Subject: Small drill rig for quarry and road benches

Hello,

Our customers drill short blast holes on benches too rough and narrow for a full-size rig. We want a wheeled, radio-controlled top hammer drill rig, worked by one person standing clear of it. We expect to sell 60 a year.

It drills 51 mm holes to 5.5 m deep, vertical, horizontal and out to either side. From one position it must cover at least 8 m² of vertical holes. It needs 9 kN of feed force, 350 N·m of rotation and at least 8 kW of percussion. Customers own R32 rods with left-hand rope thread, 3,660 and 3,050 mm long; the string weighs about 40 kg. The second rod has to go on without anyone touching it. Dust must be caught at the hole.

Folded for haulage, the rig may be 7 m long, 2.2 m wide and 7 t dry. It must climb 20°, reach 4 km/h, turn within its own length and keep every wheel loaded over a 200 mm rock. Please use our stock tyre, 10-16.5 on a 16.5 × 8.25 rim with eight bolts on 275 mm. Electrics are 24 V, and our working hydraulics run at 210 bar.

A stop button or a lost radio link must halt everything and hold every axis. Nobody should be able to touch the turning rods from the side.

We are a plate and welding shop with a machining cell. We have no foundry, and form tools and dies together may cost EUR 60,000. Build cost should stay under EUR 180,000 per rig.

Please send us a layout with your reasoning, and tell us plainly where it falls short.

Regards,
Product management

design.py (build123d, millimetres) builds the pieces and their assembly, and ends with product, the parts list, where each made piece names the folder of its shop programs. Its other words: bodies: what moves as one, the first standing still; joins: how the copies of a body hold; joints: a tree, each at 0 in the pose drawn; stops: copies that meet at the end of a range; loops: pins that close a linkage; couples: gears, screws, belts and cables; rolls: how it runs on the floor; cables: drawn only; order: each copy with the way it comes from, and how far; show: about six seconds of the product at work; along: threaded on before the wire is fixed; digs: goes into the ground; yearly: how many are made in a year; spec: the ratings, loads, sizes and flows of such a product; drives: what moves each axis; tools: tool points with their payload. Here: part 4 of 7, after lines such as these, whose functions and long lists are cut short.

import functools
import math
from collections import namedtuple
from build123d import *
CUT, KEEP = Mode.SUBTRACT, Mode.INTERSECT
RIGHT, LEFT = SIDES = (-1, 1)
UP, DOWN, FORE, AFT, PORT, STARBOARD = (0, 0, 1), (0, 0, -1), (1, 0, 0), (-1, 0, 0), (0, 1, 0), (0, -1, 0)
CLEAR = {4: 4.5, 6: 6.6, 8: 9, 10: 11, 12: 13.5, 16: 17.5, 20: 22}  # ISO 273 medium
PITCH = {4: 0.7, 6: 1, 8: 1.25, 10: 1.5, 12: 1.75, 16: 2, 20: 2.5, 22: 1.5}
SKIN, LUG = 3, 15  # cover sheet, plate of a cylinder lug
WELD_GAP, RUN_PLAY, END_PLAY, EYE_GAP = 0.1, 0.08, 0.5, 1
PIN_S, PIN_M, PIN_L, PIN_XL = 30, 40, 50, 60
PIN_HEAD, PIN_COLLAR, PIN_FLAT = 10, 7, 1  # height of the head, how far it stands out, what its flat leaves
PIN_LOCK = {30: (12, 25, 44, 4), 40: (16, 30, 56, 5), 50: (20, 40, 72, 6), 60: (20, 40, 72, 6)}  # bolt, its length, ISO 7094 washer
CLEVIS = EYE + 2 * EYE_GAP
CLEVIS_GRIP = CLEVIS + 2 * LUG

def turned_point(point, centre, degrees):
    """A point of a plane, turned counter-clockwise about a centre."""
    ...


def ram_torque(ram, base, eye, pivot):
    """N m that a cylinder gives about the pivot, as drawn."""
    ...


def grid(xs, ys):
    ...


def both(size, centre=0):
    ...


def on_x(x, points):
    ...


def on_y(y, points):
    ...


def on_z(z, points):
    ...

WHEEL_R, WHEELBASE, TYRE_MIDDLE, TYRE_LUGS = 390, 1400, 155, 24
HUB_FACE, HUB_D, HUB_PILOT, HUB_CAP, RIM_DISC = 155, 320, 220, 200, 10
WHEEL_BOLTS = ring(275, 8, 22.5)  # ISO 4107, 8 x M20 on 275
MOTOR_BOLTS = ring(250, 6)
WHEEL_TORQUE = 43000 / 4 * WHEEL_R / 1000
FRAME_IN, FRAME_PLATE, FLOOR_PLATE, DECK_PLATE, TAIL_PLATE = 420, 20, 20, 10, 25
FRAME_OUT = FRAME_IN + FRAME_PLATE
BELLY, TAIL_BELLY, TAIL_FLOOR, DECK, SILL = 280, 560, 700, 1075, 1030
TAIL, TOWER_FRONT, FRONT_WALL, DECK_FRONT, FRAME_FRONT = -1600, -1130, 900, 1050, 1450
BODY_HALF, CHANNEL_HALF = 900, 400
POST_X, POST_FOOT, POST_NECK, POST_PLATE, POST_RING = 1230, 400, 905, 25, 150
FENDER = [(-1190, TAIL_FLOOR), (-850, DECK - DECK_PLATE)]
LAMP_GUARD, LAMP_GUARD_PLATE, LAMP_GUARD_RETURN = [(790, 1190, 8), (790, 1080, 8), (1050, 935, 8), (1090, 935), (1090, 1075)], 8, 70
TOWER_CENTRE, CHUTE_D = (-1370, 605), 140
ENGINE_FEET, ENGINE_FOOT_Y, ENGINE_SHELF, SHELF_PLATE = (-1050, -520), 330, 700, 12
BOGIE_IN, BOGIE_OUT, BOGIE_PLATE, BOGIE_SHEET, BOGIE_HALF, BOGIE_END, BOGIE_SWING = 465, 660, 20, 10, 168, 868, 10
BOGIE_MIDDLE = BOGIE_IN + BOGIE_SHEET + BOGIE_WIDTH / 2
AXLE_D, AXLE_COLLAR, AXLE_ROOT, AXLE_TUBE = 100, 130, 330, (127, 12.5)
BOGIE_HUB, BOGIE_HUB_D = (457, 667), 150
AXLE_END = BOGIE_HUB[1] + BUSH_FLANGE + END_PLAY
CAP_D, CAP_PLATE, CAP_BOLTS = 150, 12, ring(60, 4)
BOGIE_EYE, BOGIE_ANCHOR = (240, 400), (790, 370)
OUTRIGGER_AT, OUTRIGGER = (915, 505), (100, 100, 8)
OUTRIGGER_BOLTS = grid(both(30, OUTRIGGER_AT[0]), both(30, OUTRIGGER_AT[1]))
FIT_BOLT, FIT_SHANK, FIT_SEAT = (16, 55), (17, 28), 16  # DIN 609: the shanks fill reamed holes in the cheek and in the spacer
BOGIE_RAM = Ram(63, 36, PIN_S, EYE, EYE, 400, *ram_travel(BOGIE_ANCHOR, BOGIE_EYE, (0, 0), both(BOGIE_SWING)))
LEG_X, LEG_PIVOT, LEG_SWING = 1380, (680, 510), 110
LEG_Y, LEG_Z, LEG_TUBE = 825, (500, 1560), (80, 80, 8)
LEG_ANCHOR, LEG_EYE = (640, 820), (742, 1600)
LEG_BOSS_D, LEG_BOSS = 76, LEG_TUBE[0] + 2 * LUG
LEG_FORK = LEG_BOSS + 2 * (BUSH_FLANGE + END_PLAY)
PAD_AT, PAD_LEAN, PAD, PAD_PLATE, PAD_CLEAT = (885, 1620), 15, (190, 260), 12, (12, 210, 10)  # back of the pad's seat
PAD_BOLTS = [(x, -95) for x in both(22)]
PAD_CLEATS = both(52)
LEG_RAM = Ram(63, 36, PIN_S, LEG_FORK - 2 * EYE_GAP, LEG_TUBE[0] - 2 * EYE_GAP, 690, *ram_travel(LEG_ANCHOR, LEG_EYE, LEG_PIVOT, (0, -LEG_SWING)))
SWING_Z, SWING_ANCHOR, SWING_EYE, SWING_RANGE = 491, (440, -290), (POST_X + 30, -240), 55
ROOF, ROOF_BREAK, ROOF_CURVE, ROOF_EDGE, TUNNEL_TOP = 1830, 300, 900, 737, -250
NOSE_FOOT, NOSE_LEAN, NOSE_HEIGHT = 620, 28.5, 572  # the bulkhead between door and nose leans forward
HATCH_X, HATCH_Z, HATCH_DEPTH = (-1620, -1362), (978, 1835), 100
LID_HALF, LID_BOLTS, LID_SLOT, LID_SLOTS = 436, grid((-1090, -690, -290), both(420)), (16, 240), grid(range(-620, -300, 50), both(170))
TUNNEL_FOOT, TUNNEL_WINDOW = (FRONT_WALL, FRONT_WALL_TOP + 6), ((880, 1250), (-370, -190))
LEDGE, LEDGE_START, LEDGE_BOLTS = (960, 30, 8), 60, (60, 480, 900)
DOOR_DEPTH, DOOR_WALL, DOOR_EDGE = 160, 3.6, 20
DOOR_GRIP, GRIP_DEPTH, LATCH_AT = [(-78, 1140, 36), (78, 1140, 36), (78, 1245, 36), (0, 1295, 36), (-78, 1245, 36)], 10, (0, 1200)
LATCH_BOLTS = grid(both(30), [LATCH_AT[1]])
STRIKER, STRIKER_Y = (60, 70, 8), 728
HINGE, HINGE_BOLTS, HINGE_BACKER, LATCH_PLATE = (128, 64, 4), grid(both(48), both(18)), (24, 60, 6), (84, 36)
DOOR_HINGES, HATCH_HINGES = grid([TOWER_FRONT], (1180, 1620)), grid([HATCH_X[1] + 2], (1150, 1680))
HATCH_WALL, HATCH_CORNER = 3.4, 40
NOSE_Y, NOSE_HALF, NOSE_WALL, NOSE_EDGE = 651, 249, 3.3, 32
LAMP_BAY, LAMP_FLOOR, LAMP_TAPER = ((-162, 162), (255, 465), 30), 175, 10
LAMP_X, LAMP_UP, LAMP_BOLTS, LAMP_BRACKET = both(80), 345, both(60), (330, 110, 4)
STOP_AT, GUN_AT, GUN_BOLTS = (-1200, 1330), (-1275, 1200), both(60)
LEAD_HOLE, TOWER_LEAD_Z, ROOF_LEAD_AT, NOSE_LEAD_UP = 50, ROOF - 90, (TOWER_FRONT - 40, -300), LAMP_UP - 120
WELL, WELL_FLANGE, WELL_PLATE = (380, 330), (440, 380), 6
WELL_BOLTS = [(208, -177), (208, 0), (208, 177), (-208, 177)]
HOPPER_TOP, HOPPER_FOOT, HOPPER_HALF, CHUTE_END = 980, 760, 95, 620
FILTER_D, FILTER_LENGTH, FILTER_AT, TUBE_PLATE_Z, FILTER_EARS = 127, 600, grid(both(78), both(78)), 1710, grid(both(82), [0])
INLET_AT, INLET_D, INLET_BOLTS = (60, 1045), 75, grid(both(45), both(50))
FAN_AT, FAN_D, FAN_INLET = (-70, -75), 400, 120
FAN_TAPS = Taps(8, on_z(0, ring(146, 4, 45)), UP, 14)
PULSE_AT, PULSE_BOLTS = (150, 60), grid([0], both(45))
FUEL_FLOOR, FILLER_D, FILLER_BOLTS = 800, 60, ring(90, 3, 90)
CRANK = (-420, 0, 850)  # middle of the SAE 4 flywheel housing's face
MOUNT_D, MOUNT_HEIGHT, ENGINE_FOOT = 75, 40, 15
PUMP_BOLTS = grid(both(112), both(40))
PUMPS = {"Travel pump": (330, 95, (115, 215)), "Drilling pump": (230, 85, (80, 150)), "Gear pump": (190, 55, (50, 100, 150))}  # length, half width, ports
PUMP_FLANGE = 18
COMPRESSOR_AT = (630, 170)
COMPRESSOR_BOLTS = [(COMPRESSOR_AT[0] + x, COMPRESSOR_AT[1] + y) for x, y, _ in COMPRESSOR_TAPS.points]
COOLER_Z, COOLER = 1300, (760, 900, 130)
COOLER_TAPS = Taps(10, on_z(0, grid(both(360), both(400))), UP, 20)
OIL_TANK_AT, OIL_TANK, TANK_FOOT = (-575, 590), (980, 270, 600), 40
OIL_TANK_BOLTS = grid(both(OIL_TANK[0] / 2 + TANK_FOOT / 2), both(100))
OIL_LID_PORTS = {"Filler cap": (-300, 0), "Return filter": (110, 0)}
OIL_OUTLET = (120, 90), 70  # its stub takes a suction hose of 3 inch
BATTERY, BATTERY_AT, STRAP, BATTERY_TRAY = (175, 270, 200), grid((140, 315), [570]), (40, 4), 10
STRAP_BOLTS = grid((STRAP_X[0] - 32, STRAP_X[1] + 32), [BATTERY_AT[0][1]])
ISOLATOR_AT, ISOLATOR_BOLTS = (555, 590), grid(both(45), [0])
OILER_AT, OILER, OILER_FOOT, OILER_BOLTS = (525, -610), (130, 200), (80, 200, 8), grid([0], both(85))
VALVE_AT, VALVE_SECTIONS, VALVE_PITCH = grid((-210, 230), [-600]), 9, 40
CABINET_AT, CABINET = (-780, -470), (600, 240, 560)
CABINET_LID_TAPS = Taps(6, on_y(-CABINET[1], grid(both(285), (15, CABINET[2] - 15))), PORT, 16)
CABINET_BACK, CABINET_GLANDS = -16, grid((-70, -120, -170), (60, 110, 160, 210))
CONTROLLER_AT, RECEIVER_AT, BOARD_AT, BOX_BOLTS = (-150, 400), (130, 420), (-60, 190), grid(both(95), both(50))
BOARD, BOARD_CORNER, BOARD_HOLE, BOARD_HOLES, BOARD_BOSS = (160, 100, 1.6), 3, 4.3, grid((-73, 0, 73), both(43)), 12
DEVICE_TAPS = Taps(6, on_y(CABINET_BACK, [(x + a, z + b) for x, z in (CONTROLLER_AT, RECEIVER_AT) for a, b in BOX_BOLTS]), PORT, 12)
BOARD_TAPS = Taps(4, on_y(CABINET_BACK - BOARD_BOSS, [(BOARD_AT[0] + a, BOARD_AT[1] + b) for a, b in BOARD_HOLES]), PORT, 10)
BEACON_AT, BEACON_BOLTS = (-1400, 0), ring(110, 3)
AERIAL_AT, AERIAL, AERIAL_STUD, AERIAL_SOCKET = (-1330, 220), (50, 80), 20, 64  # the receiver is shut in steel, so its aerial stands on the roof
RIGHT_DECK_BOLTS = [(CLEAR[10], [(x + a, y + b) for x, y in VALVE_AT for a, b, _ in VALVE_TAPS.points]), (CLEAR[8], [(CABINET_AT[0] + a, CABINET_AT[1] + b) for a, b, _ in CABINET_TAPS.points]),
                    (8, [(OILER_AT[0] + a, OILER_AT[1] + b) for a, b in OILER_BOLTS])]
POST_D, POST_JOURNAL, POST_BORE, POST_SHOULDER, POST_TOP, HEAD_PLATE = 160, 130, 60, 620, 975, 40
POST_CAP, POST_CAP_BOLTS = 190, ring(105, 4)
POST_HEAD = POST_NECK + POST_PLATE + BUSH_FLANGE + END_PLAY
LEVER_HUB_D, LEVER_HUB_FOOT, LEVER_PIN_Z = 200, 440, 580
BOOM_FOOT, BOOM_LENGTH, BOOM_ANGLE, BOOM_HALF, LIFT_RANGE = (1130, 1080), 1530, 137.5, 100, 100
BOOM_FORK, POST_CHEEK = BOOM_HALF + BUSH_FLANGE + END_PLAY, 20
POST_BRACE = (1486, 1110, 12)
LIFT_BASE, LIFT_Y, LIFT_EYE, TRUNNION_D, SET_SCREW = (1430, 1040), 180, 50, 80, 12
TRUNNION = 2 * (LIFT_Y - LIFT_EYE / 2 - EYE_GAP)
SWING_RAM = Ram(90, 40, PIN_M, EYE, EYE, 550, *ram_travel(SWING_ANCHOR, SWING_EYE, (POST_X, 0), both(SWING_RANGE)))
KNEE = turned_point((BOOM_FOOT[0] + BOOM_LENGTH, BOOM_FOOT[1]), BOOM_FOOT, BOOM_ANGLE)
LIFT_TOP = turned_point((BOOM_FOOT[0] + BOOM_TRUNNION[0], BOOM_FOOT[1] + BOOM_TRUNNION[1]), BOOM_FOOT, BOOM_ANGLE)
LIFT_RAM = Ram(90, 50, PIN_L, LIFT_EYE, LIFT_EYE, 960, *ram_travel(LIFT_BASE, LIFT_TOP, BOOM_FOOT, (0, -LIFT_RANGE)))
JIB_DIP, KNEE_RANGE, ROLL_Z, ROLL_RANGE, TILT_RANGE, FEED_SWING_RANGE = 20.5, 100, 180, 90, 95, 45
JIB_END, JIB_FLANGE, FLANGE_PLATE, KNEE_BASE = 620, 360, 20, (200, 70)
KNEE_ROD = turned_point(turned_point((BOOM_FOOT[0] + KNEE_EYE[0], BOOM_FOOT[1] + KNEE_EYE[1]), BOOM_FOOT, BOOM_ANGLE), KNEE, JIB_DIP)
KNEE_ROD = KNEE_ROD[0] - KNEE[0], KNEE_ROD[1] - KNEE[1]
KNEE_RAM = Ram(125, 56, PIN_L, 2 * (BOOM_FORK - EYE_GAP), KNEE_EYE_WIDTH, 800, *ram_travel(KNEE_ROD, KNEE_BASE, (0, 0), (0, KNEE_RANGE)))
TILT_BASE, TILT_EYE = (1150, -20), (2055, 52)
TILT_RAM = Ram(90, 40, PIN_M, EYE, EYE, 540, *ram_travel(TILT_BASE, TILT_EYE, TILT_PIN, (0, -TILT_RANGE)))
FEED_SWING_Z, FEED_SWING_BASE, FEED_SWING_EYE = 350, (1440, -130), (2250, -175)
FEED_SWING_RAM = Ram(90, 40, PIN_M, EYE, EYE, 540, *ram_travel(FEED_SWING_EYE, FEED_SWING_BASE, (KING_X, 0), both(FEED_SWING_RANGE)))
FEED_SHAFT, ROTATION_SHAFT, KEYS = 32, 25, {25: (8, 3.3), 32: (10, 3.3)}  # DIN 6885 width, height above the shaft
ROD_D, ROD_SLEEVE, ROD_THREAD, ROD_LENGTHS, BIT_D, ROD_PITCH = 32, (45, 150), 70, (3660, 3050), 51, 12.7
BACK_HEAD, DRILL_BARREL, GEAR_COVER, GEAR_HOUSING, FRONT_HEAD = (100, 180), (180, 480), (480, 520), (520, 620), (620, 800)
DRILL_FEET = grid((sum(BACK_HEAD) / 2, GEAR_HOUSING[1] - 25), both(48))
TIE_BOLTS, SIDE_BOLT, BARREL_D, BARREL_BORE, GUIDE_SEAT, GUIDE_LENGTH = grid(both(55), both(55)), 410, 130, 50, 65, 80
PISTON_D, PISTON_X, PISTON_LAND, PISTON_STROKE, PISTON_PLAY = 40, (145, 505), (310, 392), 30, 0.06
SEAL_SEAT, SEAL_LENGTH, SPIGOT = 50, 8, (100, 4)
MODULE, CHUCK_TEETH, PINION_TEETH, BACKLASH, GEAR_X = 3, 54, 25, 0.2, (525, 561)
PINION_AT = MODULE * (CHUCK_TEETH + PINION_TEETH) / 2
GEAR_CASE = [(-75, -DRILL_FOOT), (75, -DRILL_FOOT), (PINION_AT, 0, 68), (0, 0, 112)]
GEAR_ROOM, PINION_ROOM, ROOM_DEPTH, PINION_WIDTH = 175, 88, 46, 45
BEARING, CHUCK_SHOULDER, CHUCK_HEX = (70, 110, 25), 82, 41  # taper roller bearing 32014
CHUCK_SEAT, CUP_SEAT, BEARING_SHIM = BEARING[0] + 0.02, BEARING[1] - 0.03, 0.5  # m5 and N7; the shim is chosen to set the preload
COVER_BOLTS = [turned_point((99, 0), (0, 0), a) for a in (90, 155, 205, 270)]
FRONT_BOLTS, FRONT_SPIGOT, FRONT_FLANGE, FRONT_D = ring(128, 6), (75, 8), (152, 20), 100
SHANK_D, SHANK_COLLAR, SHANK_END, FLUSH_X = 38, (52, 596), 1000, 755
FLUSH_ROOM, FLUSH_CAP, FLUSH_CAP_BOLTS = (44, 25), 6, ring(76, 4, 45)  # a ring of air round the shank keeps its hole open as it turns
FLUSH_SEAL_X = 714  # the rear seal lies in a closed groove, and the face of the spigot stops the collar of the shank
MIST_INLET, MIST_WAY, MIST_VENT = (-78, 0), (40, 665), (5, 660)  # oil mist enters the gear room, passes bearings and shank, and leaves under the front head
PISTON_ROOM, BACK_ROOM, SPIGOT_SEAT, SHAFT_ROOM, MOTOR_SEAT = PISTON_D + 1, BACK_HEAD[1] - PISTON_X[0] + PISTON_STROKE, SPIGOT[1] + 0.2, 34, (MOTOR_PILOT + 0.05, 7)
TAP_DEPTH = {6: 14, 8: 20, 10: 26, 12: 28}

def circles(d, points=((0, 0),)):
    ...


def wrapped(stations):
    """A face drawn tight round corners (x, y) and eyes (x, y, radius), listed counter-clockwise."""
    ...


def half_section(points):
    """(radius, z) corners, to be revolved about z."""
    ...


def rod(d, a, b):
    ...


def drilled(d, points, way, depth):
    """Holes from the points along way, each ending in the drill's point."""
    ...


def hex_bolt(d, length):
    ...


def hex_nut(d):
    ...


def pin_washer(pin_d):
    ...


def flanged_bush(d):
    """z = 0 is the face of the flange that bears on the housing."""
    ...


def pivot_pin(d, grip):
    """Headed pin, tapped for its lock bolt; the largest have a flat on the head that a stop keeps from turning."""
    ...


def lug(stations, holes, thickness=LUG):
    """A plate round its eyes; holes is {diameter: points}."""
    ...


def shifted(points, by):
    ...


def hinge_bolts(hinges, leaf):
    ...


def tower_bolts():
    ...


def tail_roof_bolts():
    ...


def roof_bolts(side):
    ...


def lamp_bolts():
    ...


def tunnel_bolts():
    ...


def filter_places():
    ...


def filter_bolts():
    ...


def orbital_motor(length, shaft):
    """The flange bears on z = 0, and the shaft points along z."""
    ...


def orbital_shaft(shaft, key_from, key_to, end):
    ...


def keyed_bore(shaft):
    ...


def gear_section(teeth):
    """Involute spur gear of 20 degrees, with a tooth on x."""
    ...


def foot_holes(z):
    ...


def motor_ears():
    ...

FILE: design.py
def make_gear_cover():
    length = GEAR_COVER[1] - GEAR_COVER[0]
    with BuildPart() as plate:
        extrude(wrapped(GEAR_CASE), length)
        with Locations((0, 0, length)):
            CounterBoreHole(PISTON_ROOM / 2, CUP_SEAT / 2, BEARING[2] + BEARING_SHIM)
        add([rod(SPIGOT[0], (0, 0, 0), (0, 0, SPIGOT_SEAT)), rod(MOTOR_SEAT[0], (PINION_AT, 0, 0), (PINION_AT, 0, MOTOR_SEAT[1]))], mode=CUT)
        for d, points in ((16, TIE_BOLTS), (10, [MIST_INLET]), (CLEAR[10], COVER_BOLTS), (CLEAR[12], motor_ears()), (SHAFT_ROOM, [(PINION_AT, 0)])):
            with Locations(*points):
                Hole(d / 2)
    return plate.part


def make_gear_housing():
    length = GEAR_HOUSING[1] - GEAR_HOUSING[0]
    with BuildPart() as housing:
        extrude(wrapped(GEAR_CASE), length)
        Hole(FRONT_SPIGOT[0] / 2)
        add([rod(GEAR_ROOM, (0, 0, 0), (0, 0, ROOM_DEPTH)), rod(PINION_ROOM, (PINION_AT, 0, 0), (PINION_AT, 0, ROOM_DEPTH)), rod(CUP_SEAT, (0, 0, 0), (0, 0, ROOM_DEPTH + BEARING[2]))], mode=CUT)
        add([*drilled(10, on_z(0, COVER_BOLTS), UP, TAP_DEPTH[10]), *drilled(12, on_z(0, motor_ears()), UP, TAP_DEPTH[12]), *drilled(10, on_z(length, FRONT_BOLTS), DOWN, TAP_DEPTH[10])], mode=CUT)
        add(foot_holes(DRILL_FEET[-1][0] - GEAR_HOUSING[0]), mode=CUT)
        with Locations(*COVER_BOLTS):
            Hole((10 - PITCH[10]) / 2)
    return housing.part


def make_chuck_bearing_cup():
    bore, outside, width = BEARING
    with BuildPart() as cup:
        revolve(half_section([(outside / 2 - 8, 0), (outside / 2, 0), (outside / 2, width - 6), (outside / 2 - 3, width - 6)]), Axis.Z)
    return cup.part


def make_bearing_shim():
    with BuildPart() as shim:
        extrude(circles(BEARING[1] - 0.4) - circles(BEARING[1] - 10), BEARING_SHIM)
    return shim.part


def make_chuck_bearing_cone():
    bore, outside, width = BEARING
    with BuildPart() as cone:
        revolve(half_section([(bore / 2, 0.5), (outside / 2 - 7.95, 0.5), (outside / 2 - 3.08, width - 6), (outside / 2 - 8, width), (bore / 2, width)]), Axis.Z)
    return cone.part


def chuck_blank():
    """z = 0 is the rear end of the teeth."""
    journal, shoulder, tip, width, gap = CHUCK_SEAT / 2, CHUCK_SHOULDER / 2, MODULE * (CHUCK_TEETH + 2) / 2, GEAR_X[1] - GEAR_X[0], GEAR_X[0] - GEAR_COVER[1]
    half = [(CHUCK_HEX / 2, -gap - 24), (journal - 1, -gap - 24), (journal, -gap - 22), (journal, -gap), (shoulder, -gap), (shoulder, 0), (tip, 0)]
    with BuildPart() as blank:
        revolve(half_section(half + [(r, width - z) for r, z in half[::-1]]), Axis.Z)
    return blank.part


def make_chuck():
    with BuildPart() as chuck:
        add(chuck_blank())
        extrude(circles(2 * GEAR_ROOM) - gear_section(CHUCK_TEETH), GEAR_X[1] - GEAR_X[0], mode=CUT)
        with BuildSketch():
            RegularPolygon(CHUCK_HEX / 2, 6, major_radius=False)
        extrude(amount=100, both=True, mode=CUT)
    return chuck.part


def make_pinion():
    with BuildPart() as pinion:
        extrude(gear_section(PINION_TEETH), PINION_WIDTH)
        extrude(keyed_bore(ROTATION_SHAFT), ROOM_DEPTH, mode=CUT)
    return pinion.part


def make_rotation_motor():
    return orbital_motor(164, ROTATION_SHAFT)


def make_rotation_motor_shaft():
    start = GEAR_COVER[1] - GEAR_COVER[0]
    return orbital_shaft(ROTATION_SHAFT, start + 4, start + 40, start + 44)


def make_shank():
    collar, stop, thread, end = (x - PISTON_X[1] for x in (SHANK_COLLAR[1], FRONT_HEAD[0] - FRONT_SPIGOT[1] - END_PLAY, SHANK_END - ROD_THREAD, SHANK_END))
    r = (SHANK_D - RUN_PLAY) / 2
    with BuildPart() as shank:
        revolve(half_section([(0, collar), (SHANK_COLLAR[0] / 2, collar), (SHANK_COLLAR[0] / 2, stop), (r, stop), (r, thread - 6), (ROD_D / 2, thread), (ROD_D / 2, end), (0, end)]), Axis.Z)
        with BuildSketch():
            RegularPolygon(CHUCK_HEX / 2 - 0.08, 6, major_radius=False)
        extrude(amount=collar)
        add([rod(10, (0, 0, FLUSH_X - PISTON_X[1] - 6), (0, 0, end)), rod(10, (0, 0, FLUSH_X - PISTON_X[1]), (0, SHANK_D, FLUSH_X - PISTON_X[1]))], mode=CUT)
    return shank.part


def front_head_blank():
    length, (spigot, lip), (flange_d, thick), r = FRONT_HEAD[1] - FRONT_HEAD[0], FRONT_SPIGOT, FRONT_FLANGE, FRONT_D / 2
    room, start = FLUSH_ROOM[0] / 2, FLUSH_X - FLUSH_ROOM[1] - FRONT_HEAD[0]
    mist, guide = MIST_WAY[0] / 2, MIST_WAY[1] - FRONT_HEAD[0]
    with BuildPart() as head:
        revolve(half_section([(SHANK_D / 2, guide + 1), (mist, guide), (mist, -lip), (spigot / 2 - 1, -lip), (spigot / 2 - 0.04, 1 - lip), (spigot / 2 - 0.04, 0), (flange_d / 2, 0), (flange_d / 2, thick),
                              (r, thick), (r, length - 2), (r - 2, length), (SEAL_SEAT / 2, length), (SEAL_SEAT / 2, length - SEAL_LENGTH), (room, length - SEAL_LENGTH), (room, start), (SHANK_D / 2, start - 3)]), Axis.Z)
    return head.part


def seal_groove():
    """Diameter, start and end along the front head."""
    start = FLUSH_SEAL_X - FRONT_HEAD[0]
    return SEAL_SEAT, start, start + SEAL_LENGTH


def flushing_port():
    return [(20, FLUSH_X - FRONT_HEAD[0], PORT)]


def mist_vent():
    return [(MIST_VENT[0], MIST_VENT[1] - FRONT_HEAD[0], STARBOARD)]


def make_front_head():
    seat, start, end = seal_groove()
    with BuildPart() as head:
        add(front_head_blank())
        add(rod(seat, (0, 0, start), (0, 0, end)), mode=CUT)
        add([rod(d, (0, 0, z), Vector(0, 0, z) + Vector(way) * FRONT_D) for d, z, way in flushing_port() + mist_vent()], mode=CUT)
        add(drilled(6, on_z(FRONT_HEAD[1] - FRONT_HEAD[0], FLUSH_CAP_BOLTS), DOWN, TAP_DEPTH[6]), mode=CUT)
        with Locations(*FRONT_BOLTS):
            Hole(CLEAR[10] / 2)
    return head.part


def make_flushing_cap():
    with BuildPart() as cap:
        extrude(circles(FRONT_D - 4) - circles(SHANK_D + 1), FLUSH_CAP)
        with Locations(*FLUSH_CAP_BOLTS):
            Hole(CLEAR[6] / 2)
    return cap.part


# ---- Fasteners and pins by size
def make_bolt_m6x10():
    return hex_bolt(6, 10)


def make_bolt_m6x12():
    return hex_bolt(6, 12)


def make_bolt_m6x16():
    return hex_bolt(6, 16)


def make_bolt_m6x25():
    return hex_bolt(6, 25)


def make_bolt_m6x45():
    return hex_bolt(6, 45)


def make_bolt_m8x12():
    return hex_bolt(8, 12)


def make_bolt_m8x16():
    return hex_bolt(8, 16)


def make_bolt_m8x20():
    return hex_bolt(8, 20)


def make_bolt_m8x25():
    return hex_bolt(8, 25)


def make_bolt_m8x45():
    return hex_bolt(8, 45)


def make_bolt_m8x65():
    return hex_bolt(8, 65)


def make_bolt_m8x75():
    return hex_bolt(8, 75)


def make_bolt_m10x16():
    return hex_bolt(10, 16)


def make_bolt_m10x20():
    return hex_bolt(10, 20)


def make_bolt_m10x25():
    return hex_bolt(10, 25)


def make_bolt_m10x35():
    return hex_bolt(10, 35)


def make_bolt_m10x40():
    return hex_bolt(10, 40)


def make_bolt_m10x55():
    return hex_bolt(10, 55)


def make_bolt_m10x60():
    return hex_bolt(10, 60)


def make_bolt_m10x75():
    return hex_bolt(10, 75)


def make_bolt_m12x25():
    return hex_bolt(12, 25)


def make_bolt_m12x30():
    return hex_bolt(12, 30)


def make_bolt_m12x35():
    return hex_bolt(12, 35)


def make_bolt_m12x40():
    return hex_bolt(12, 40)


def make_bolt_m12x55():
    return hex_bolt(12, 55)


def make_bolt_m12x75():
    return hex_bolt(12, 75)


def make_bolt_m12x80():
    return hex_bolt(12, 80)


def make_bolt_m16x30():
    return hex_bolt(16, 30)


def make_bolt_m16x40():
    return hex_bolt(16, 40)


def make_bolt_m16x45():
    return hex_bolt(16, 45)


def make_bolt_m20x30():
    return hex_bolt(20, 30)


def make_bolt_m20x40():
    return hex_bolt(20, 40)


def make_bush_40():
    return flanged_bush(40)


def make_bush_60():
    return flanged_bush(60)


def make_bush_100():
    return flanged_bush(100)


def make_bush_130():
    return flanged_bush(130)


def make_bush_160():
    return flanged_bush(160)


def make_nut_m10():
    return hex_nut(10)


def make_nut_m12():
    return hex_nut(12)


def make_pin_30x72():
    return pivot_pin(30, 72)


def make_pin_30x110():
    return pivot_pin(30, 110)


def make_pin_30x130():
    return pivot_pin(30, 130)


def make_pin_30x149():
    return pivot_pin(30, 149)


def make_pin_40x72():
    return pivot_pin(40, 72)


def make_pin_40x149():
    return pivot_pin(40, 149)


def make_pin_50x102():
    return pivot_pin(50, 102)


def make_pin_50x200():
    return pivot_pin(50, 200)


def make_pin_50x250():
    return pivot_pin(50, 250)


def make_pin_50x412():
    return pivot_pin(50, 412)


def make_pin_60x180():
    return pivot_pin(60, 180)


def make_pin_60x250():
    return pivot_pin(60, 250)


def make_pin_60x249():
    return pivot_pin(60, 249)


def make_pin_60x422():
    return pivot_pin(60, 422)


def make_washer_m12():
    return pin_washer(30)

def make_washer_m16():
    return pin_washer(40)


def make_washer_m20():
    return pin_washer(50)


# ---- The build: where each copy stands, which body carries it, how it is joined, and when it goes in
AT, BODIES, JOINS, JOINTS, LOOPS, DRIVES, STOPS, COUPLES = {}, {"frame": []}, [], [], [], [], [], []


def flank(side, inner, thickness):
    """For a plate drawn in (x, z) whose inner face is so far from the middle, on that side."""
    return Plane.XZ.offset(inner if side == RIGHT else -inner - thickness).location


def across(x):
    """For a plate drawn in (y, z) whose rear face is at x."""
    return Plane.YZ.offset(x).location


def facing(point, way, x_dir=None):
    """For a piece whose z points along way."""
    return Plane(point, x_dir=x_dir or ((0, 1, 0) if abs(Vector(way).normalized().X) > 0.9 else (1, 0, 0)), z_dir=way).location


def outward(side):
    return 0, side, 0


def word(side):
    return "right" if side == RIGHT else "left"


class Stage:
    """A group that is built aside. Places and ways are given in its own frame."""

    def __init__(self, name, body, frame=Location()):
        self.name, self.body, self.frame, self.steps = name, body, frame, []

    def point(self, p):
        return [round(c, 3) for c in (self.frame * Pos(Vector(p))).position]

    def way(self, w):
        return [round(c, 6) for c in (self.frame * Pos(Vector(w).normalized())).position - self.frame.position]

    def copy(self, piece, at=Location(), body=None, **joins):
        AT.setdefault(piece, []).append(self.frame * at)
        name = f"{piece}-{len(AT[piece])}"
        BODIES.setdefault(body or self.body, []).append(name)
        JOINS.extend([name, other, how] for how, others in joins.items() for other in ([others] if isinstance(others, str) else others))
        return name

    def step(self, names, way=UP, travel=1500):
        """way: the side that they come from, or a list of moves from their place outward."""
        if isinstance(way, list):
            self.steps.append({"put": names, "path": [[round(c * Vector(move).length, 3) for c in self.way(move)] for move in way]})
        else:
            self.steps.append({"put": names, "from": self.way(way), "travel": travel})

    def put(self, piece, at=Location(), way=UP, body=None, **joins):
        name = self.copy(piece, at, body, **joins)
        self.step([name], way)
        return name

    def unit(self, parts, at, way=UP):
        """The fixed and the moving part of a bought unit, as {piece: body}."""
        names = [self.copy(piece, at, body) for piece, body in parts.items()]
        self.step(names, way)
        return names

    def take(self, group, way=UP):
        self.steps.append({"group": group.name, "steps": group.steps})
        self.step(["@" + group.name], way)

    def bolts(self, d, length, points, way, body=None, aside=()):
        """Hexagon bolts of grade 8.8, set with thread locker, whose heads bear at the points; way points from the tip to the head, and aside goes on from there."""
        names = [self.copy(f"Bolt M{d}x{length}", facing(p, way), body) for p in points]
        self.step(names, [Vector(way).normalized() * (length + 5), *aside] if aside else way, length + 5)
        return names

    def put_with_nuts(self, piece, at, way, d, points, face, **joins):
        """A sheet with weld nuts at these points of its own frame; face is the side that they stand on."""
        sheet = Stage(f"{piece.lower()} {len(AT.get(piece, [])) + 1}", self.body, self.frame * at)
        name = sheet.put(piece, **joins)
        sheet.step([sheet.copy(f"Weld nut M{d}", facing(p, face), weld=name) for p in points], face, 20)
        self.take(sheet, way)
        return name

    def bush(self, d, housing, mouth, way, body=None):
        return self.put(f"Bush {d}", facing(mouth, way), way, body, press=housing)

    def pin_stop(self, lug, face, way, flat):
        self.put("Pin stop", facing(Vector(face) + Vector(flat) * (PIN_XL / 2 + PIN_FLAT + END_PLAY), way, flat), way, weld=lug)

    def pin(self, d, grip, centre, way, body=None, flat=None, aside=(), head_aside=()):
        """A pin with its washer and bolt; way points to its head, and aside is how the washer comes if not straight."""
        bolt, length, _, washer = PIN_LOCK[d]
        centre, way = Vector(centre), Vector(way).normalized()
        name = self.copy(f"Pin {d}x{grip:g}", facing(centre + way * grip / 2, -way, flat), body)
        self.step([name], [way * (grip + 10), *head_aside] if head_aside else way, grip + 10)
        end = centre - way * (grip / 2 + END_PLAY)
        self.step([self.copy(f"Washer M{bolt}", facing(end, -way), body)], [-way * 12, *aside] if aside else -way, 600)
        self.bolts(bolt, length, [end - way * washer], -way, body, aside)
        return name

    def joint(self, name, kind, on, moves, at, axis, span=None, **words):
        JOINTS.append({"name": name, "type": kind, "on": on, "moves": moves, "at": self.point(at), "axis": self.way(axis), **({"range": list(span)} if span else {}), **words})

    def ram(self, piece, name, on, moves, base, eye, axis, way=UP):
        """A cylinder that swings on its base pin and closes a loop at its eye."""
        line = Vector(eye) - Vector(base)
        pair = [self.copy(f"{piece} barrel", facing(base, axis, line), f"{name} barrel"), self.copy(f"{piece} rod", facing(eye, axis, line), f"{name} rod")]
        self.step(pair, way)
        self.joint(f"{name} base", "hinge", on, f"{name} barrel", base, axis)
        self.joint(f"{name} stroke", "slide", f"{name} barrel", f"{name} rod", Vector(base) + line / 2, line, RAMS[piece][1])
        LOOPS.append({"between": [f"{name} rod", moves], "at": self.point(eye), "axis": self.way(axis)})
        return pair


def drive(joint, by, rated, speed, brake=True):
    """The relief valves open a fifth over the working pressure; counterbalance valves or disc brakes hold each axis."""
    DRIVES.append({"joint": joint, "by": by, "rated": round(rated), "peak": round(1.2 * rated), "speed": speed, "brake": brake})


def stroke_of(ram, base, eye):
    drawn = math.dist(base, eye)
    return ram, (round(ram.closed - drawn, 2), round(ram.closed + ram.stroke - drawn, 2))


RAMS = {}
rig = Stage("rig", "frame")


WHEEL_MOTOR = "radial piston wheel motor 820 cm3, 350 bar, with taper roller bearings and spring-applied disc brake"
RAMS["Bogie cylinder"] = stroke_of(BOGIE_RAM, BOGIE_ANCHOR, BOGIE_EYE)
RAMS["Leg cylinder"] = stroke_of(LEG_RAM, LEG_ANCHOR, LEG_EYE)
PIVOT = Pos(0, 0, WHEEL_R)


def leg_plate(side, x):
    """For a plate drawn in (distance from the middle, z) whose rear face is at x."""
    return facing((x if side == LEFT else x + LUG, 0, 0), (side, 0, 0), outward(side))


def weld_frame():
    """MAG welded in a jig, bored, blasted and painted."""
    belly = rig.put("Belly plate")
    wall = rig.put("Front wall", across(FRONT_WALL), FORE, weld=belly)
    sides = {RIGHT: rig.put("Frame side", flank(RIGHT, FRAME_IN, FRAME_PLATE), STARBOARD, weld=[belly, wall])}
    axle_tube = rig.put("Axle tube", facing((0, 0, WHEEL_R), PORT), weld=sides[RIGHT])
    sides[LEFT] = rig.put("Frame side", flank(LEFT, FRAME_IN, FRAME_PLATE), PORT, weld=[belly, wall, axle_tube])
    seats = []
    for name, z in (("foot", POST_FOOT), ("neck", POST_NECK)):
        plate = rig.put(f"Post {name} plate", Pos(0, 0, z), FORE, weld=[wall, *sides.values()])
        seats.append(rig.put(f"Post {name} ring", Pos(POST_X, 0, z), weld=plate))
    for z in (SWING_Z - CLEVIS / 2 - LUG, SWING_Z + CLEVIS / 2):
        rig.put("Swing anchor lug", Pos(0, 0, z), weld=sides[RIGHT])
    floor = rig.put("Tail floor", Pos(0, 0, TAIL_FLOOR - TAIL_PLATE), weld=sides.values())
    rig.put("Bumper", Pos(0, 0, TAIL_BELLY), AFT, weld=floor)
    decks = {}
    for s in SIDES:
        out = outward(s)
        rig.put("Stub axle", facing((0, s * FRAME_OUT, WHEEL_R), out), out, weld=sides[s])
        for x in ENGINE_FEET:
            rig.put("Engine shelf", Pos(x, s * ENGINE_FOOT_Y, ENGINE_SHELF - SHELF_PLATE) * Rot(0, 0, 90 - 90 * s), weld=sides[s])
        outrigger = rig.put("Outrigger", PIVOT * facing((OUTRIGGER_AT[0], s * FRAME_OUT, OUTRIGGER_AT[1]), out), out, weld=sides[s])
        bracket = rig.put("Bogie bracket", PIVOT * flank(s, BOGIE_MIDDLE - CLEVIS_GRIP / 2, LUG), out, weld=outrigger)
        rig.put("Bracket spacer", PIVOT * facing((OUTRIGGER_AT[0], s * (BOGIE_MIDDLE - CLEVIS / 2), OUTRIGGER_AT[1]), out), out, weld=bracket)
        for x in (LEG_X - LEG_FORK / 2 - LUG, LEG_X + LEG_FORK / 2):
            rig.put("Leg bracket", leg_plate(s, x), out, weld=sides[s])
        decks[s] = rig.put(f"{word(s).title()} deck", weld=sides[s])
        slope = Vector(FENDER[1][0] - FENDER[0][0], 0, FENDER[1][1] - FENDER[0][1]).normalized()
        fender = rig.put("Fender", facing((FENDER[0][0], s * (FRAME_OUT + BODY_HALF - DECK_PLATE) / 2, FENDER[0][1]), slope.cross(Vector(PORT)), slope), out, weld=sides[s])
        sill = rig.put("Sill", flank(s, BODY_HALF - DECK_PLATE, DECK_PLATE), out, weld=decks[s])
        guard = rig.put("Lamp guard", flank(s, BODY_HALF, LAMP_GUARD_PLATE), out, weld=sill)
        rig.put("Lamp guard end", Pos(0, s * (BODY_HALF + LAMP_GUARD_PLATE - LAMP_GUARD_RETURN / 2)) * across(LAMP_GUARD[3][0]), FORE, weld=guard)
    return floor, decks, *seats


def fit_bogie(s):
    name, out = f"{word(s)} bogie", outward(s)
    bogie = Stage(name, name, PIVOT)
    face = bogie.put("Bogie face", flank(s, BOGIE_OUT - BOGIE_PLATE, BOGIE_PLATE))
    hub = bogie.put("Bogie hub", facing((0, s * BOGIE_HUB[0], 0), out), out, weld=face)
    top = bogie.put("Bogie shell", Pos(0, s * BOGIE_MIDDLE), weld=face)
    bottom = bogie.put("Bogie shell", Pos(0, s * BOGIE_MIDDLE) * Rot(180, 0, 0), DOWN, weld=[face, top])
    back = bogie.put("Bogie back", flank(s, BOGIE_IN, BOGIE_SHEET), outward(-s), weld=[top, bottom, hub])
    pad = bogie.put("Lever pad", Pos(0, s * BOGIE_MIDDLE, BOGIE_HALF), weld=[top, face, back])
    for y in (BOGIE_MIDDLE - CLEVIS_GRIP / 2, BOGIE_MIDDLE + CLEVIS / 2):
        bogie.put("Bogie lever", flank(s, y, LUG), weld=pad)
    for y, way in zip(BOGIE_HUB, (outward(-s), out)):
        bogie.bush(AXLE_D, hub, (0, s * y, 0), way)
    seats = {f"{end} {word(s)} wheel": facing((x, s * BOGIE_OUT, 0), out) for end, x in zip(("rear", "front"), both(WHEELBASE / 2))}
    for wheel, seat in seats.items():
        x = seat.position.X
        motor = bogie.unit({"Wheel motor": name, "Wheel hub": wheel}, seat, out)
        bogie.bolts(16, 40, [(x + a, s * (BOGIE_OUT - BOGIE_PLATE), b) for a, b in MOTOR_BOLTS], outward(-s))
        bogie.joint(wheel, "hinge", name, wheel, (x, s * (BOGIE_OUT + 70), 0), PORT)
        drive(wheel, motor, WHEEL_TORQUE, 200)
    rig.take(bogie, out)
    rig.put("Axle cap", facing((0, s * AXLE_END, WHEEL_R), out), out)
    rig.bolts(12, 30, [(a, s * (AXLE_END + CAP_PLATE), WHEEL_R + b) for a, b in CAP_BOLTS], out)
    rig.joint(name, "hinge", "frame", name, (0, s * BOGIE_MIDDLE, WHEEL_R), PORT, both(BOGIE_SWING))
    base, eye = [(x, s * BOGIE_MIDDLE, WHEEL_R + z) for x, z in (BOGIE_ANCHOR, BOGIE_EYE)]
    ram = rig.ram("Bogie cylinder", f"{name} cylinder", "frame", name, base, eye, PORT, [(0, 0, 80), (-20, s * 600, 0)])
    rig.put("Bogie bracket cheek", PIVOT * flank(s, BOGIE_MIDDLE + CLEVIS / 2, LUG), [(0, s * 100, 0), (0, 0, -60), (0, s * 600, 0)])
    rig.step([rig.copy("Fit bolt", facing((x, s * (BOGIE_MIDDLE + CLEVIS_GRIP / 2), WHEEL_R + z), out)) for x, z in OUTRIGGER_BOLTS], out, FIT_BOLT[1] + 5)
    over = [(-100, 0, 0), (0, 0, 130), (0, s * 700, 0)]
    rig.pin(PIN_S, CLEVIS_GRIP, base, out, aside=over)
    rig.pin(PIN_S, CLEVIS_GRIP, eye, out, name, aside=over)
    drive(name, ram, ram_torque(BOGIE_RAM, BOGIE_ANCHOR, BOGIE_EYE, (0, 0)), 5)
    for wheel, seat in seats.items():
        tyred = Stage(wheel, wheel, PIVOT * seat)
        rim = tyred.put("Rim")
        tyred.steps.append({"put": [tyred.copy("Tyre", press=rim)], "in_place": "opened"})  # levered over the flange; the air seats its beads
        rig.take(tyred, out)
        rig.bolts(20, 30, [tyred.point(p) for p in on_z(HUB_FACE + RIM_DISC, WHEEL_BOLTS)], out, wheel)


def fit_leg(s):
    name, out = f"{word(s)} leg", outward(s)
    leg = Stage(name, name)
    tube = leg.put("Leg tube", Pos(LEG_X, s * LEG_Y, LEG_Z[0]))
    leg.put("Leg end cap", Pos(LEG_X, s * LEG_Y, LEG_Z[0] - DECK_PLATE), DOWN, weld=tube)
    cheeks = ((LEG_X - LEG_TUBE[0] / 2 - LUG, AFT), (LEG_X + LEG_TUBE[0] / 2, FORE))
    heels = [leg.put("Leg heel", leg_plate(s, x), way, weld=tube) for x, way in cheeks]
    toes = [leg.put("Leg toe", leg_plate(s, x), way, weld=tube) for x, way in cheeks]
    pivot, base, eye = [(LEG_X, s * y, z) for y, z in (LEG_PIVOT, LEG_ANCHOR, LEG_EYE)]
    sleeve = leg.put("Leg boss", facing(Vector(pivot) - (LEG_BOSS / 2, 0, 0), FORE), FORE, weld=heels)
    normal = Vector(0, s * math.cos(math.radians(PAD_LEAN)), math.sin(math.radians(PAD_LEAN)))
    seat = facing((LEG_X, s * PAD_AT[0], PAD_AT[1]), normal, (-s, 0, 0))
    leg.put("Pad seat", seat, normal, weld=toes)
    pad = Stage(f"{word(s)} pad", name, seat * Pos(0, 0, PAD_PLATE))
    plate = pad.put("Pad")
    for x in PAD_CLEATS:
        pad.put("Pad cleat", Pos(x, 10, PAD_PLATE), weld=plate)
    leg.take(pad, normal)
    leg.bolts(12, 25, [pad.point(p) for p in on_z(PAD_PLATE, PAD_BOLTS)], normal)
    for way in (AFT, FORE):
        leg.bush(PIN_M, sleeve, Vector(pivot) + Vector(way) * LEG_BOSS / 2, way)
    rig.take(leg, out)
    beside = [(0, s * 600, 0)]
    rig.pin(PIN_M, LEG_FORK + 2 * LUG, pivot, FORE, aside=beside)
    rig.joint(name, "hinge", "frame", name, pivot, (-s, 0, 0), (0, LEG_SWING))
    ram = rig.ram("Leg cylinder", f"{name} cylinder", "frame", name, base, eye, (s, 0, 0), [(0, -s * 30, 60), (0, -s * 130, 40), (700, 0, 0)])
    rig.pin(PIN_S, LEG_FORK + 2 * LUG, base, FORE, aside=beside)
    rig.pin(PIN_S, LEG_BOSS, eye, FORE, name, aside=[(0, 0, 900)])
    drive(name, ram, ram_torque(LEG_RAM, LEG_ANCHOR, turned_point(LEG_EYE, LEG_PIVOT, 5 - LEG_SWING), LEG_PIVOT), 15)


DUST_FAN, COOLER_PACK = "centrifugal suction fan 400 with hydraulic motor, 5000 rpm", "water, oil and charge air cooler with hydraulic fan motor"
TUNNEL = facing((TUNNEL_TOP, 0, ROOF - SKIN), (ROOF - TUNNEL_FOOT[1], 0, TUNNEL_FOOT[0] - TUNNEL_TOP), (TUNNEL_FOOT[0] - TUNNEL_TOP, 0, TUNNEL_FOOT[1] - ROOF))
AHEAD_OF_BULKHEAD, UP_THE_BULKHEAD = (Vector(way).rotate(Axis.Y, NOSE_LEAN) for way in (FORE, UP))


def nose_frame(s):
    return facing(Vector(NOSE_FOOT - SKIN, s * NOSE_Y, DECK) + AHEAD_OF_BULKHEAD * SKIN, AHEAD_OF_BULKHEAD, PORT)


def through(frame, points):
    return [(frame * Pos(p)).position for p in points]


def weld_hood(floor, decks):
    """Stitch welded onto the frame before it is painted."""
    walls, tops = {}, []
    for s in SIDES:
        out = outward(s)
        walls[s] = rig.put("Hood wall", flank(s, CHANNEL_HALF, SKIN), weld=[decks[s], floor])
        front = rig.put("Tower front", Pos(0, s * (BODY_HALF + CHANNEL_HALF) / 2) * across(TOWER_FRONT - SKIN), weld=[walls[s], decks[s]])
        inside = (on_z(0, tower_bolts()), DOWN) if s == RIGHT else (on_z(SKIN, tower_bolts()), UP)
        tops += [walls[s], rig.put_with_nuts("Tower side", flank(s, BODY_HALF - SKIN, SKIN), out, 6, *inside, weld=[front, floor])]
        bulkhead = rig.put("Nose bulkhead", nose_frame(s) * Pos(0, 0, -SKIN), UP_THE_BULKHEAD, weld=[walls[s], decks[s]])
        rig.put_with_nuts("Lamp bracket", nose_frame(s), UP_THE_BULKHEAD, 8, on_z(LAMP_FLOOR - NOSE_WALL - LAMP_BRACKET[2], lamp_bolts()), DOWN, weld=bulkhead)
        rig.put_with_nuts(f"{word(s).title()} roof", Location(), UP, 6, on_z(ROOF - SKIN, roof_bolts(s)), DOWN, weld=[walls[s], front, bulkhead])
        rig.put("Striker", Pos(LATCH_AT[0], 0, DECK) * flank(s, STRIKER_Y, STRIKER[2]), out, weld=decks[s])
        rig.put("Tunnel ledge", TUNNEL * Pos(LEDGE_START, s * (CHANNEL_HALF - LEDGE[1] / 2), -LEDGE[2]), weld=walls[s])
    rig.put("Battery tray", Pos(0, 0, DECK), [(0, 0, 80), (0, 700, 0)], weld=decks[LEFT])
    panel = rig.put("Tail panel", across(TAIL - SKIN), weld=[floor, *walls.values()])
    rig.put_with_nuts("Tail roof", Pos(0, 0, ROOF - SKIN), UP, 6, on_z(0, tail_roof_bolts()), DOWN, weld=[panel, *tops])


def fit_hood():
    rig.put("Grommet", Pos(*ROOF_LEAD_AT, ROOF), press="Tail roof-1")
    for k, s in enumerate(SIDES, 1):
        rig.put("Grommet", nose_frame(s) * Pos(0, NOSE_LEAD_UP), AHEAD_OF_BULKHEAD, press=f"Nose bulkhead-{k}")
        rig.put("Grommet", facing((TOWER_FRONT, s * (BODY_HALF + CHANNEL_HALF) / 2, TOWER_LEAD_Z), FORE), [(60, 0, 0), (0, s * 600, 0)], press=f"Tower front-{k}")
        rig.put("Stop button", facing((STOP_AT[0], s * BODY_HALF, STOP_AT[1]), outward(s)), outward(s))
        rig.put("Lock nut", facing((STOP_AT[0], s * (BODY_HALF - SKIN), STOP_AT[1]), outward(-s)), [(0, -s * 300, 0), (-170, 0, 0), (0, 0, 1200)])
    rig.put("Aerial", Pos(*AERIAL_AT, ROOF))
    rig.put("Lock nut", facing((*AERIAL_AT, ROOF - SKIN), DOWN), [(0, 0, -100), (600, 0, 0), (0, 0, 600)])


def fit_cooler():
    back = facing((TAIL, 0, COOLER_Z), FORE)
    cooler = rig.unit({"Cooler": "frame", "Cooling fan": "cooling fan"}, back, [(520, 0, 0), (0, 0, 1200)])
    rig.bolts(10, 20, [(TAIL - SKIN, y, COOLER_Z + z) for y, z, _ in COOLER_TAPS.points], AFT)
    rig.joint("cooling fan", "hinge", "frame", "cooling fan", (TAIL + COOLER[2] + 110, 0, COOLER_Z), FORE)
    drive("cooling fan", cooler, 22, 12000, brake=False)


def fit_power_pack():
    feet = grid(ENGINE_FEET, both(ENGINE_FOOT_Y))
    rig.step([rig.copy("Rubber mount", Pos(x, y, ENGINE_SHELF)) for x, y in feet])
    rig.put("Compressor", Pos(*COMPRESSOR_AT, BELLY + FLOOR_PLATE))
    rig.bolts(12, 35, on_z(BELLY, COMPRESSOR_BOLTS), DOWN)
    pack, x = Stage("power pack", "frame", Pos(CRANK)), 0
    pack.put("Engine")
    for name, (length, *_) in PUMPS.items():
        pack.put(name, Pos(x), FORE)
        pack.bolts(12, 35, on_x(x + PUMP_FLANGE, PUMP_BOLTS), FORE)
        x += length
    rig.take(pack, [(0, 0, 20), (80, 0, 0), (0, 0, 1400)])
    rig.bolts(12, 30, on_z(ENGINE_SHELF + MOUNT_HEIGHT + ENGINE_FOOT, feet), UP)


def fit_tanks():
    oil = Stage("oil tank", "frame", Pos(*OIL_TANK_AT, DECK + WELL_PLATE))
    floor = oil.put("Oil tank floor", Pos(0, 0, -WELL_PLATE))
    halves = [oil.put("Oil tank half", weld=floor)]
    halves.append(oil.put("Oil tank port half", Rot(0, 0, 180), weld=[floor, *halves]))
    oil.put("Oil outlet", facing((-OIL_OUTLET[0][0], -OIL_TANK[1] / 2, OIL_OUTLET[0][1]), STARBOARD), STARBOARD, weld=halves[1])
    oil.put("Oil tank lid", Pos(0, 0, OIL_TANK[2]), weld=halves)
    for name, at in OIL_LID_PORTS.items():
        oil.put(name, Pos(*at, OIL_TANK[2] + WELL_PLATE))
        oil.bolts(6, 10, on_z(OIL_TANK[2] + WELL_PLATE + 3, shifted(FILLER_BOLTS, at)), UP)
    rig.take(oil, PORT)
    rig.bolts(10, 16, on_z(DECK + WELL_PLATE, shifted(OIL_TANK_BOLTS, OIL_TANK_AT)), UP)
    fuel = Stage("fuel tank", "frame", Pos(*TOWER_CENTRE))
    floor = fuel.put("Fuel tank floor", Pos(0, 0, FUEL_FLOOR))
    halves = [fuel.put("Fuel tank half", way=PORT, weld=floor)]
    halves.append(fuel.put("Fuel tank half", Rot(0, 0, 180), STARBOARD, weld=[floor, *halves]))
    fuel.put("Fuel tank lid", Pos(0, 0, ROOF), weld=halves)
    fuel.put("Filler cap", Pos(0, 0, ROOF + WELL_PLATE))
    fuel.bolts(6, 10, on_z(ROOF + WELL_PLATE + 3, FILLER_BOLTS), UP)
    rig.take(fuel)
    rig.bolts(6, 16, [fuel.point((x, -y, ROOF + WELL_PLATE)) for x, y in WELL_BOLTS], UP)


def fit_collector():
    centre = Pos(TOWER_CENTRE[0], -TOWER_CENTRE[1])
    case = Stage("collector", "frame", centre)
    inner = case.put_with_nuts("Collector inner half", Location(), UP, 6, on_y(WELL[1] / 2 - SKIN, shifted(INLET_BOLTS, INLET_AT)), STARBOARD)
    parts = [case.put("Hopper", way=STARBOARD, weld=inner), case.put("Tube plate", Pos(0, 0, TUBE_PLATE_Z), STARBOARD, weld=inner)]
    case.put("Wear plate", Plane.XZ.offset(-20).location, STARBOARD, weld=inner)
    outer = case.put("Collector outer half", Rot(0, 0, 180), STARBOARD, weld=[inner, *parts])
    case.put("Chute", Pos(0, 0, CHUTE_END), DOWN, weld=parts[0])
    case.put("Collector flange", Pos(0, 0, ROOF), weld=[inner, outer])
    seat = TUBE_PLATE_Z + WELL_PLATE
    case.step([case.copy("Filter", Pos(0, 0, seat) * at) for at in filter_places()])
    case.bolts(6, 12, on_z(seat + 6, filter_bolts()), UP)
    rig.take(case)
    rig.put("Dump sleeve", centre * Pos(0, 0, CHUTE_END), DOWN, clamp="Chute-1")
    top = ROOF + 2 * WELL_PLATE
    lid = Stage("collector lid", "frame", centre)
    lid.put("Collector lid", Pos(0, 0, top - WELL_PLATE))
    lid.put("Pulse valve", Pos(*PULSE_AT, top))
    lid.bolts(6, 12, on_z(top + 6, shifted(PULSE_BOLTS, PULSE_AT)), UP)
    fan = lid.unit({"Dust fan case": "frame", "Dust fan wheel": "dust fan"}, Pos(*FAN_AT, top))
    lid.bolts(8, 16, on_z(top - WELL_PLATE, shifted([p[:2] for p in FAN_TAPS.points], FAN_AT)), DOWN)
    lid.joint("dust fan", "hinge", "frame", "dust fan", (*FAN_AT, top + 120), UP)
    drive("dust fan", fan, 7, 30000, brake=False)
    rig.take(lid)
    rig.bolts(6, 25, [lid.point(p) for p in on_z(top, WELL_BOLTS)], UP)
    mouth = centre * facing((INLET_AT[0], WELL[1] / 2, INLET_AT[1]), PORT)
    rig.put("Inlet elbow", mouth, [(0, 70, 0), (300, 0, 0), (0, 0, 1200)])
    rig.bolts(6, 16, through(mouth, on_z(6, INLET_BOLTS)), PORT, aside=[(0, 200, 0), (300, 0, 0), (0, 0, 1200)])


def fit_electrics():
    for at in BATTERY_AT:
        rig.put("Battery", Pos(*at, DECK), [(0, 0, 80), (0, 700, 0)])
    rig.put("Battery strap", Pos(0, BATTERY_AT[0][1], DECK + BATTERY_TRAY), [(0, 0, 80), (0, 700, 0)])
    rig.bolts(8, 12, on_z(DECK + BATTERY_TRAY + STRAP[1], STRAP_BOLTS), UP, aside=[(0, 0, 80), (0, 700, 0)])
    rig.put("Isolator", Pos(*ISOLATOR_AT, DECK), PORT)
    rig.bolts(6, 12, on_z(DECK + 6, shifted(ISOLATOR_BOLTS, ISOLATOR_AT)), UP, aside=[(0, 700, 0)])
    for at in VALVE_AT:
        rig.put("Valve bank", Pos(*at, DECK), [(0, 0, 80), (0, -700, 0)])
    rig.bolts(10, 25, on_z(DECK - DECK_PLATE, RIGHT_DECK_BOLTS[0][1]), DOWN, aside=[(0, 0, -60), (0, -700, 0)])
    rig.put("Shank oiler", Pos(*OILER_AT, DECK), STARBOARD)
    rig.bolts(8, 16, on_z(DECK + OILER_FOOT[2], shifted(OILER_BOLTS, OILER_AT)), UP, aside=[(0, 0, 250), (0, -700, 0)])
    box = Stage("cabinet", "frame", Pos(*CABINET_AT, DECK))
    box.put("Cabinet")
    for name, (x, z) in (("Controller", CONTROLLER_AT), ("Radio receiver", RECEIVER_AT)):
        box.put(name, facing((x, CABINET_BACK, z), STARBOARD), STARBOARD)
    box.bolts(6, 16, [(x, y - 5, z) for x, y, z in DEVICE_TAPS.points], STARBOARD)
    box.put("Relay board", facing((BOARD_AT[0], CABINET_BACK - BOARD_BOSS, BOARD_AT[1]), STARBOARD), STARBOARD)
    box.step([box.copy("Board screw", facing((x, y - BOARD[2], z), STARBOARD)) for x, y, z in BOARD_TAPS.points], STARBOARD)
    box.put("Cabinet lid", facing((0, -CABINET[1], 0), STARBOARD), STARBOARD)
    box.bolts(6, 16, [(x, y - SKIN, z) for x, y, z in CABINET_LID_TAPS.points], STARBOARD)
    rig.take(box, STARBOARD)
    rig.bolts(8, 20, on_z(DECK - DECK_PLATE, RIGHT_DECK_BOLTS[1][1]), DOWN)
    rig.put("Beacon", Pos(*BEACON_AT, ROOF))
    rig.bolts(6, 16, on_z(ROOF + 5, shifted(BEACON_BOLTS, BEACON_AT)), UP)


def close_hood():
    rig.put("Engine lid", Pos(0, 0, ROOF))
    rig.bolts(6, 12, on_z(ROOF + SKIN, LID_BOLTS), UP)
    normal = (TUNNEL * Pos(UP)).position - TUNNEL.position
    rig.put("Tunnel cover", TUNNEL, normal)
    rig.bolts(8, 12, through(TUNNEL, on_z(SKIN, tunnel_bolts())), normal)


def fit_covers(s):
    out, wall = outward(s), s * (BODY_HALF + HINGE[2])
    for name, at, hinges, leaf, sheet in (("door", (0, s * (BODY_HALF - DOOR_DEPTH), 0), DOOR_HINGES, 1, DOOR_WALL), ("hatch", (sum(HATCH_X) / 2, s * (BODY_HALF - HATCH_DEPTH), sum(HATCH_Z) / 2), HATCH_HINGES, -1, HATCH_WALL)):
        cover = Stage(f"{word(s)} {name}", "frame")
        cover.put(f"{word(s).title()} {name}", facing(at, out, (-s, 0, 0)))
        cover.step([cover.copy("Hinge", facing(p, out)) for p in on_y(s * BODY_HALF, hinges)], out)
        cover.step([cover.copy("Hinge backer", facing((x + leaf * HINGE_BOLTS[-1][0], s * (BODY_HALF - sheet), z), outward(-s))) for x, z in hinges], outward(-s))
        cover.bolts(6, 16, on_y(wall, hinge_bolts(hinges, leaf)), out)
        if name == "door":
            cover.put("Door latch", facing((LATCH_AT[0], s * (BODY_HALF - GRIP_DEPTH - sheet), LATCH_AT[1]), out, (-s, 0, 0)), outward(-s))
            cover.put("Latch plate", facing((LATCH_AT[0], s * (BODY_HALF - GRIP_DEPTH), LATCH_AT[1]), out), out)
            cover.bolts(6, 16, on_y(s * (BODY_HALF - GRIP_DEPTH + SKIN), LATCH_BOLTS), out)
        rig.take(cover, [(0, 0, 20), (0, s * 600, 0)] if name == "door" else out)
        rig.bolts(6, 16, on_y(wall, hinge_bolts(hinges, -leaf)), out)
    frame = nose_frame(s)
    rig.put("Nose", frame, [UP_THE_BULKHEAD * 20, (1200, 0, 0)])
    rig.put("Lamp plate", frame * Pos(0, 0, LAMP_FLOOR), [AHEAD_OF_BULKHEAD * 160, (900, 0, 0)])
    for x in LAMP_X:
        rig.put("Work lamp", frame * Pos(x, LAMP_UP, LAMP_FLOOR + SKIN), [AHEAD_OF_BULKHEAD * 160, (900, 0, 0)])
    rig.bolts(8, 25, through(frame, on_z(LAMP_FLOOR + SKIN + 4, lamp_bolts())), AHEAD_OF_BULKHEAD)
    rig.put("Grease gun", facing((GUN_AT[0], s * BODY_HALF, GUN_AT[1]), out, (-s, 0, 0)), out)
    rig.bolts(6, 12, on_y(s * (BODY_HALF + 3), shifted(grid([0], GUN_BOLTS), GUN_AT)), out)


ROLL_ACTUATOR = "helical spline rotary actuator, 12 kNm at 210 bar, 180 degrees, with counterbalance valve"
BOOM = Pos(BOOM_FOOT[0], 0, BOOM_FOOT[1]) * Rot(0, -BOOM_ANGLE, 0)
JIB = Pos(KNEE[0], 0, KNEE[1]) * Rot(0, JIB_DIP, 0)
jib_frame = Stage("jib frame", "jib", JIB)
jib_frame.steps = rig.steps
RAMS["Swing cylinder"] = stroke_of(SWING_RAM, SWING_ANCHOR, SWING_EYE)
RAMS["Lift cylinder"] = stroke_of(LIFT_RAM, LIFT_BASE, LIFT_TOP)
RAMS["Knee cylinder"] = stroke_of(KNEE_RAM, KNEE_BASE, KNEE_ROD)
RAMS["Tilt cylinder"] = stroke_of(TILT_RAM, TILT_BASE, TILT_EYE)
RAMS["Feed swing cylinder"] = stroke_of(FEED_SWING_RAM, FEED_SWING_BASE, FEED_SWING_EYE)


def mid(point, y=0):
    return point[0], y, point[1]


def clevis_levels(z):
    return z - CLEVIS / 2 - LUG, z + CLEVIS / 2


def fit_swing_drive(foot, neck):
    rig.put(f"Bush {POST_JOURNAL}", Pos(POST_X, 0, POST_FOOT + POST_PLATE), [(0, 0, 60), (600, 0, 0)], press=foot)
    rig.bush(POST_D, neck, (POST_X, 0, POST_NECK + POST_PLATE), UP)
    lever = Stage("swing lever", "post")
    hub = lever.put("Lever hub", Pos(POST_X, 0, LEVER_HUB_FOOT))
    for z in clevis_levels(SWING_Z):
        lever.put("Swing lever", Pos(0, 0, z), weld=hub)
    base, eye = (*SWING_ANCHOR, SWING_Z), (*SWING_EYE, SWING_Z)
    ram = lever.ram("Swing cylinder", "swing cylinder", "frame", "post", base, eye, UP, AFT)
    lever.pin(PIN_M, CLEVIS_GRIP, eye, UP)
    rig.take(lever, FORE)
    rig.pin(PIN_M, CLEVIS_GRIP, base, UP, aside=[(-130, 130, 0), (0, 0, 1800)])
    return ram


def fit_post(ram):
    post = Stage("post", "post")
    column = post.put("King post", Pos(POST_X))
    plate = post.put("Post head plate", Pos(0, 0, POST_HEAD), weld=column)
    brace = post.put("Post brace", across(POST_BRACE[0]), weld=plate)
    cheeks = [post.put("Post cheek", flank(s, BOOM_FORK, POST_CHEEK), weld=[plate, brace]) for s in SIDES]
    post.put("Trunnion", facing(mid(LIFT_BASE, -TRUNNION / 2), PORT, UP), PORT, weld=cheeks)
    post.pin_stop(cheeks[0], mid(BOOM_FOOT, -BOOM_FORK - POST_CHEEK), STARBOARD, UP)
    rig.take(post)
    rig.pin(PIN_L, LEVER_HUB_D, (POST_X, 0, LEVER_PIN_Z), STARBOARD, "post", aside=[(600, 0, 0)], head_aside=[(600, 0, 0)])
    rig.put("Post cap", Pos(POST_X, 0, POST_FOOT - END_PLAY - CAP_PLATE), DOWN, "post")
    rig.bolts(12, 30, on_z(POST_FOOT - END_PLAY - CAP_PLATE, shifted(POST_CAP_BOLTS, (POST_X, 0))), DOWN, "post")
    rig.joint("swing", "hinge", "frame", "post", (POST_X, 0, POST_NECK), UP, both(SWING_RANGE))
    drive("swing", ram, ram_torque(SWING_RAM, SWING_ANCHOR, SWING_EYE, (POST_X, 0)), 8)
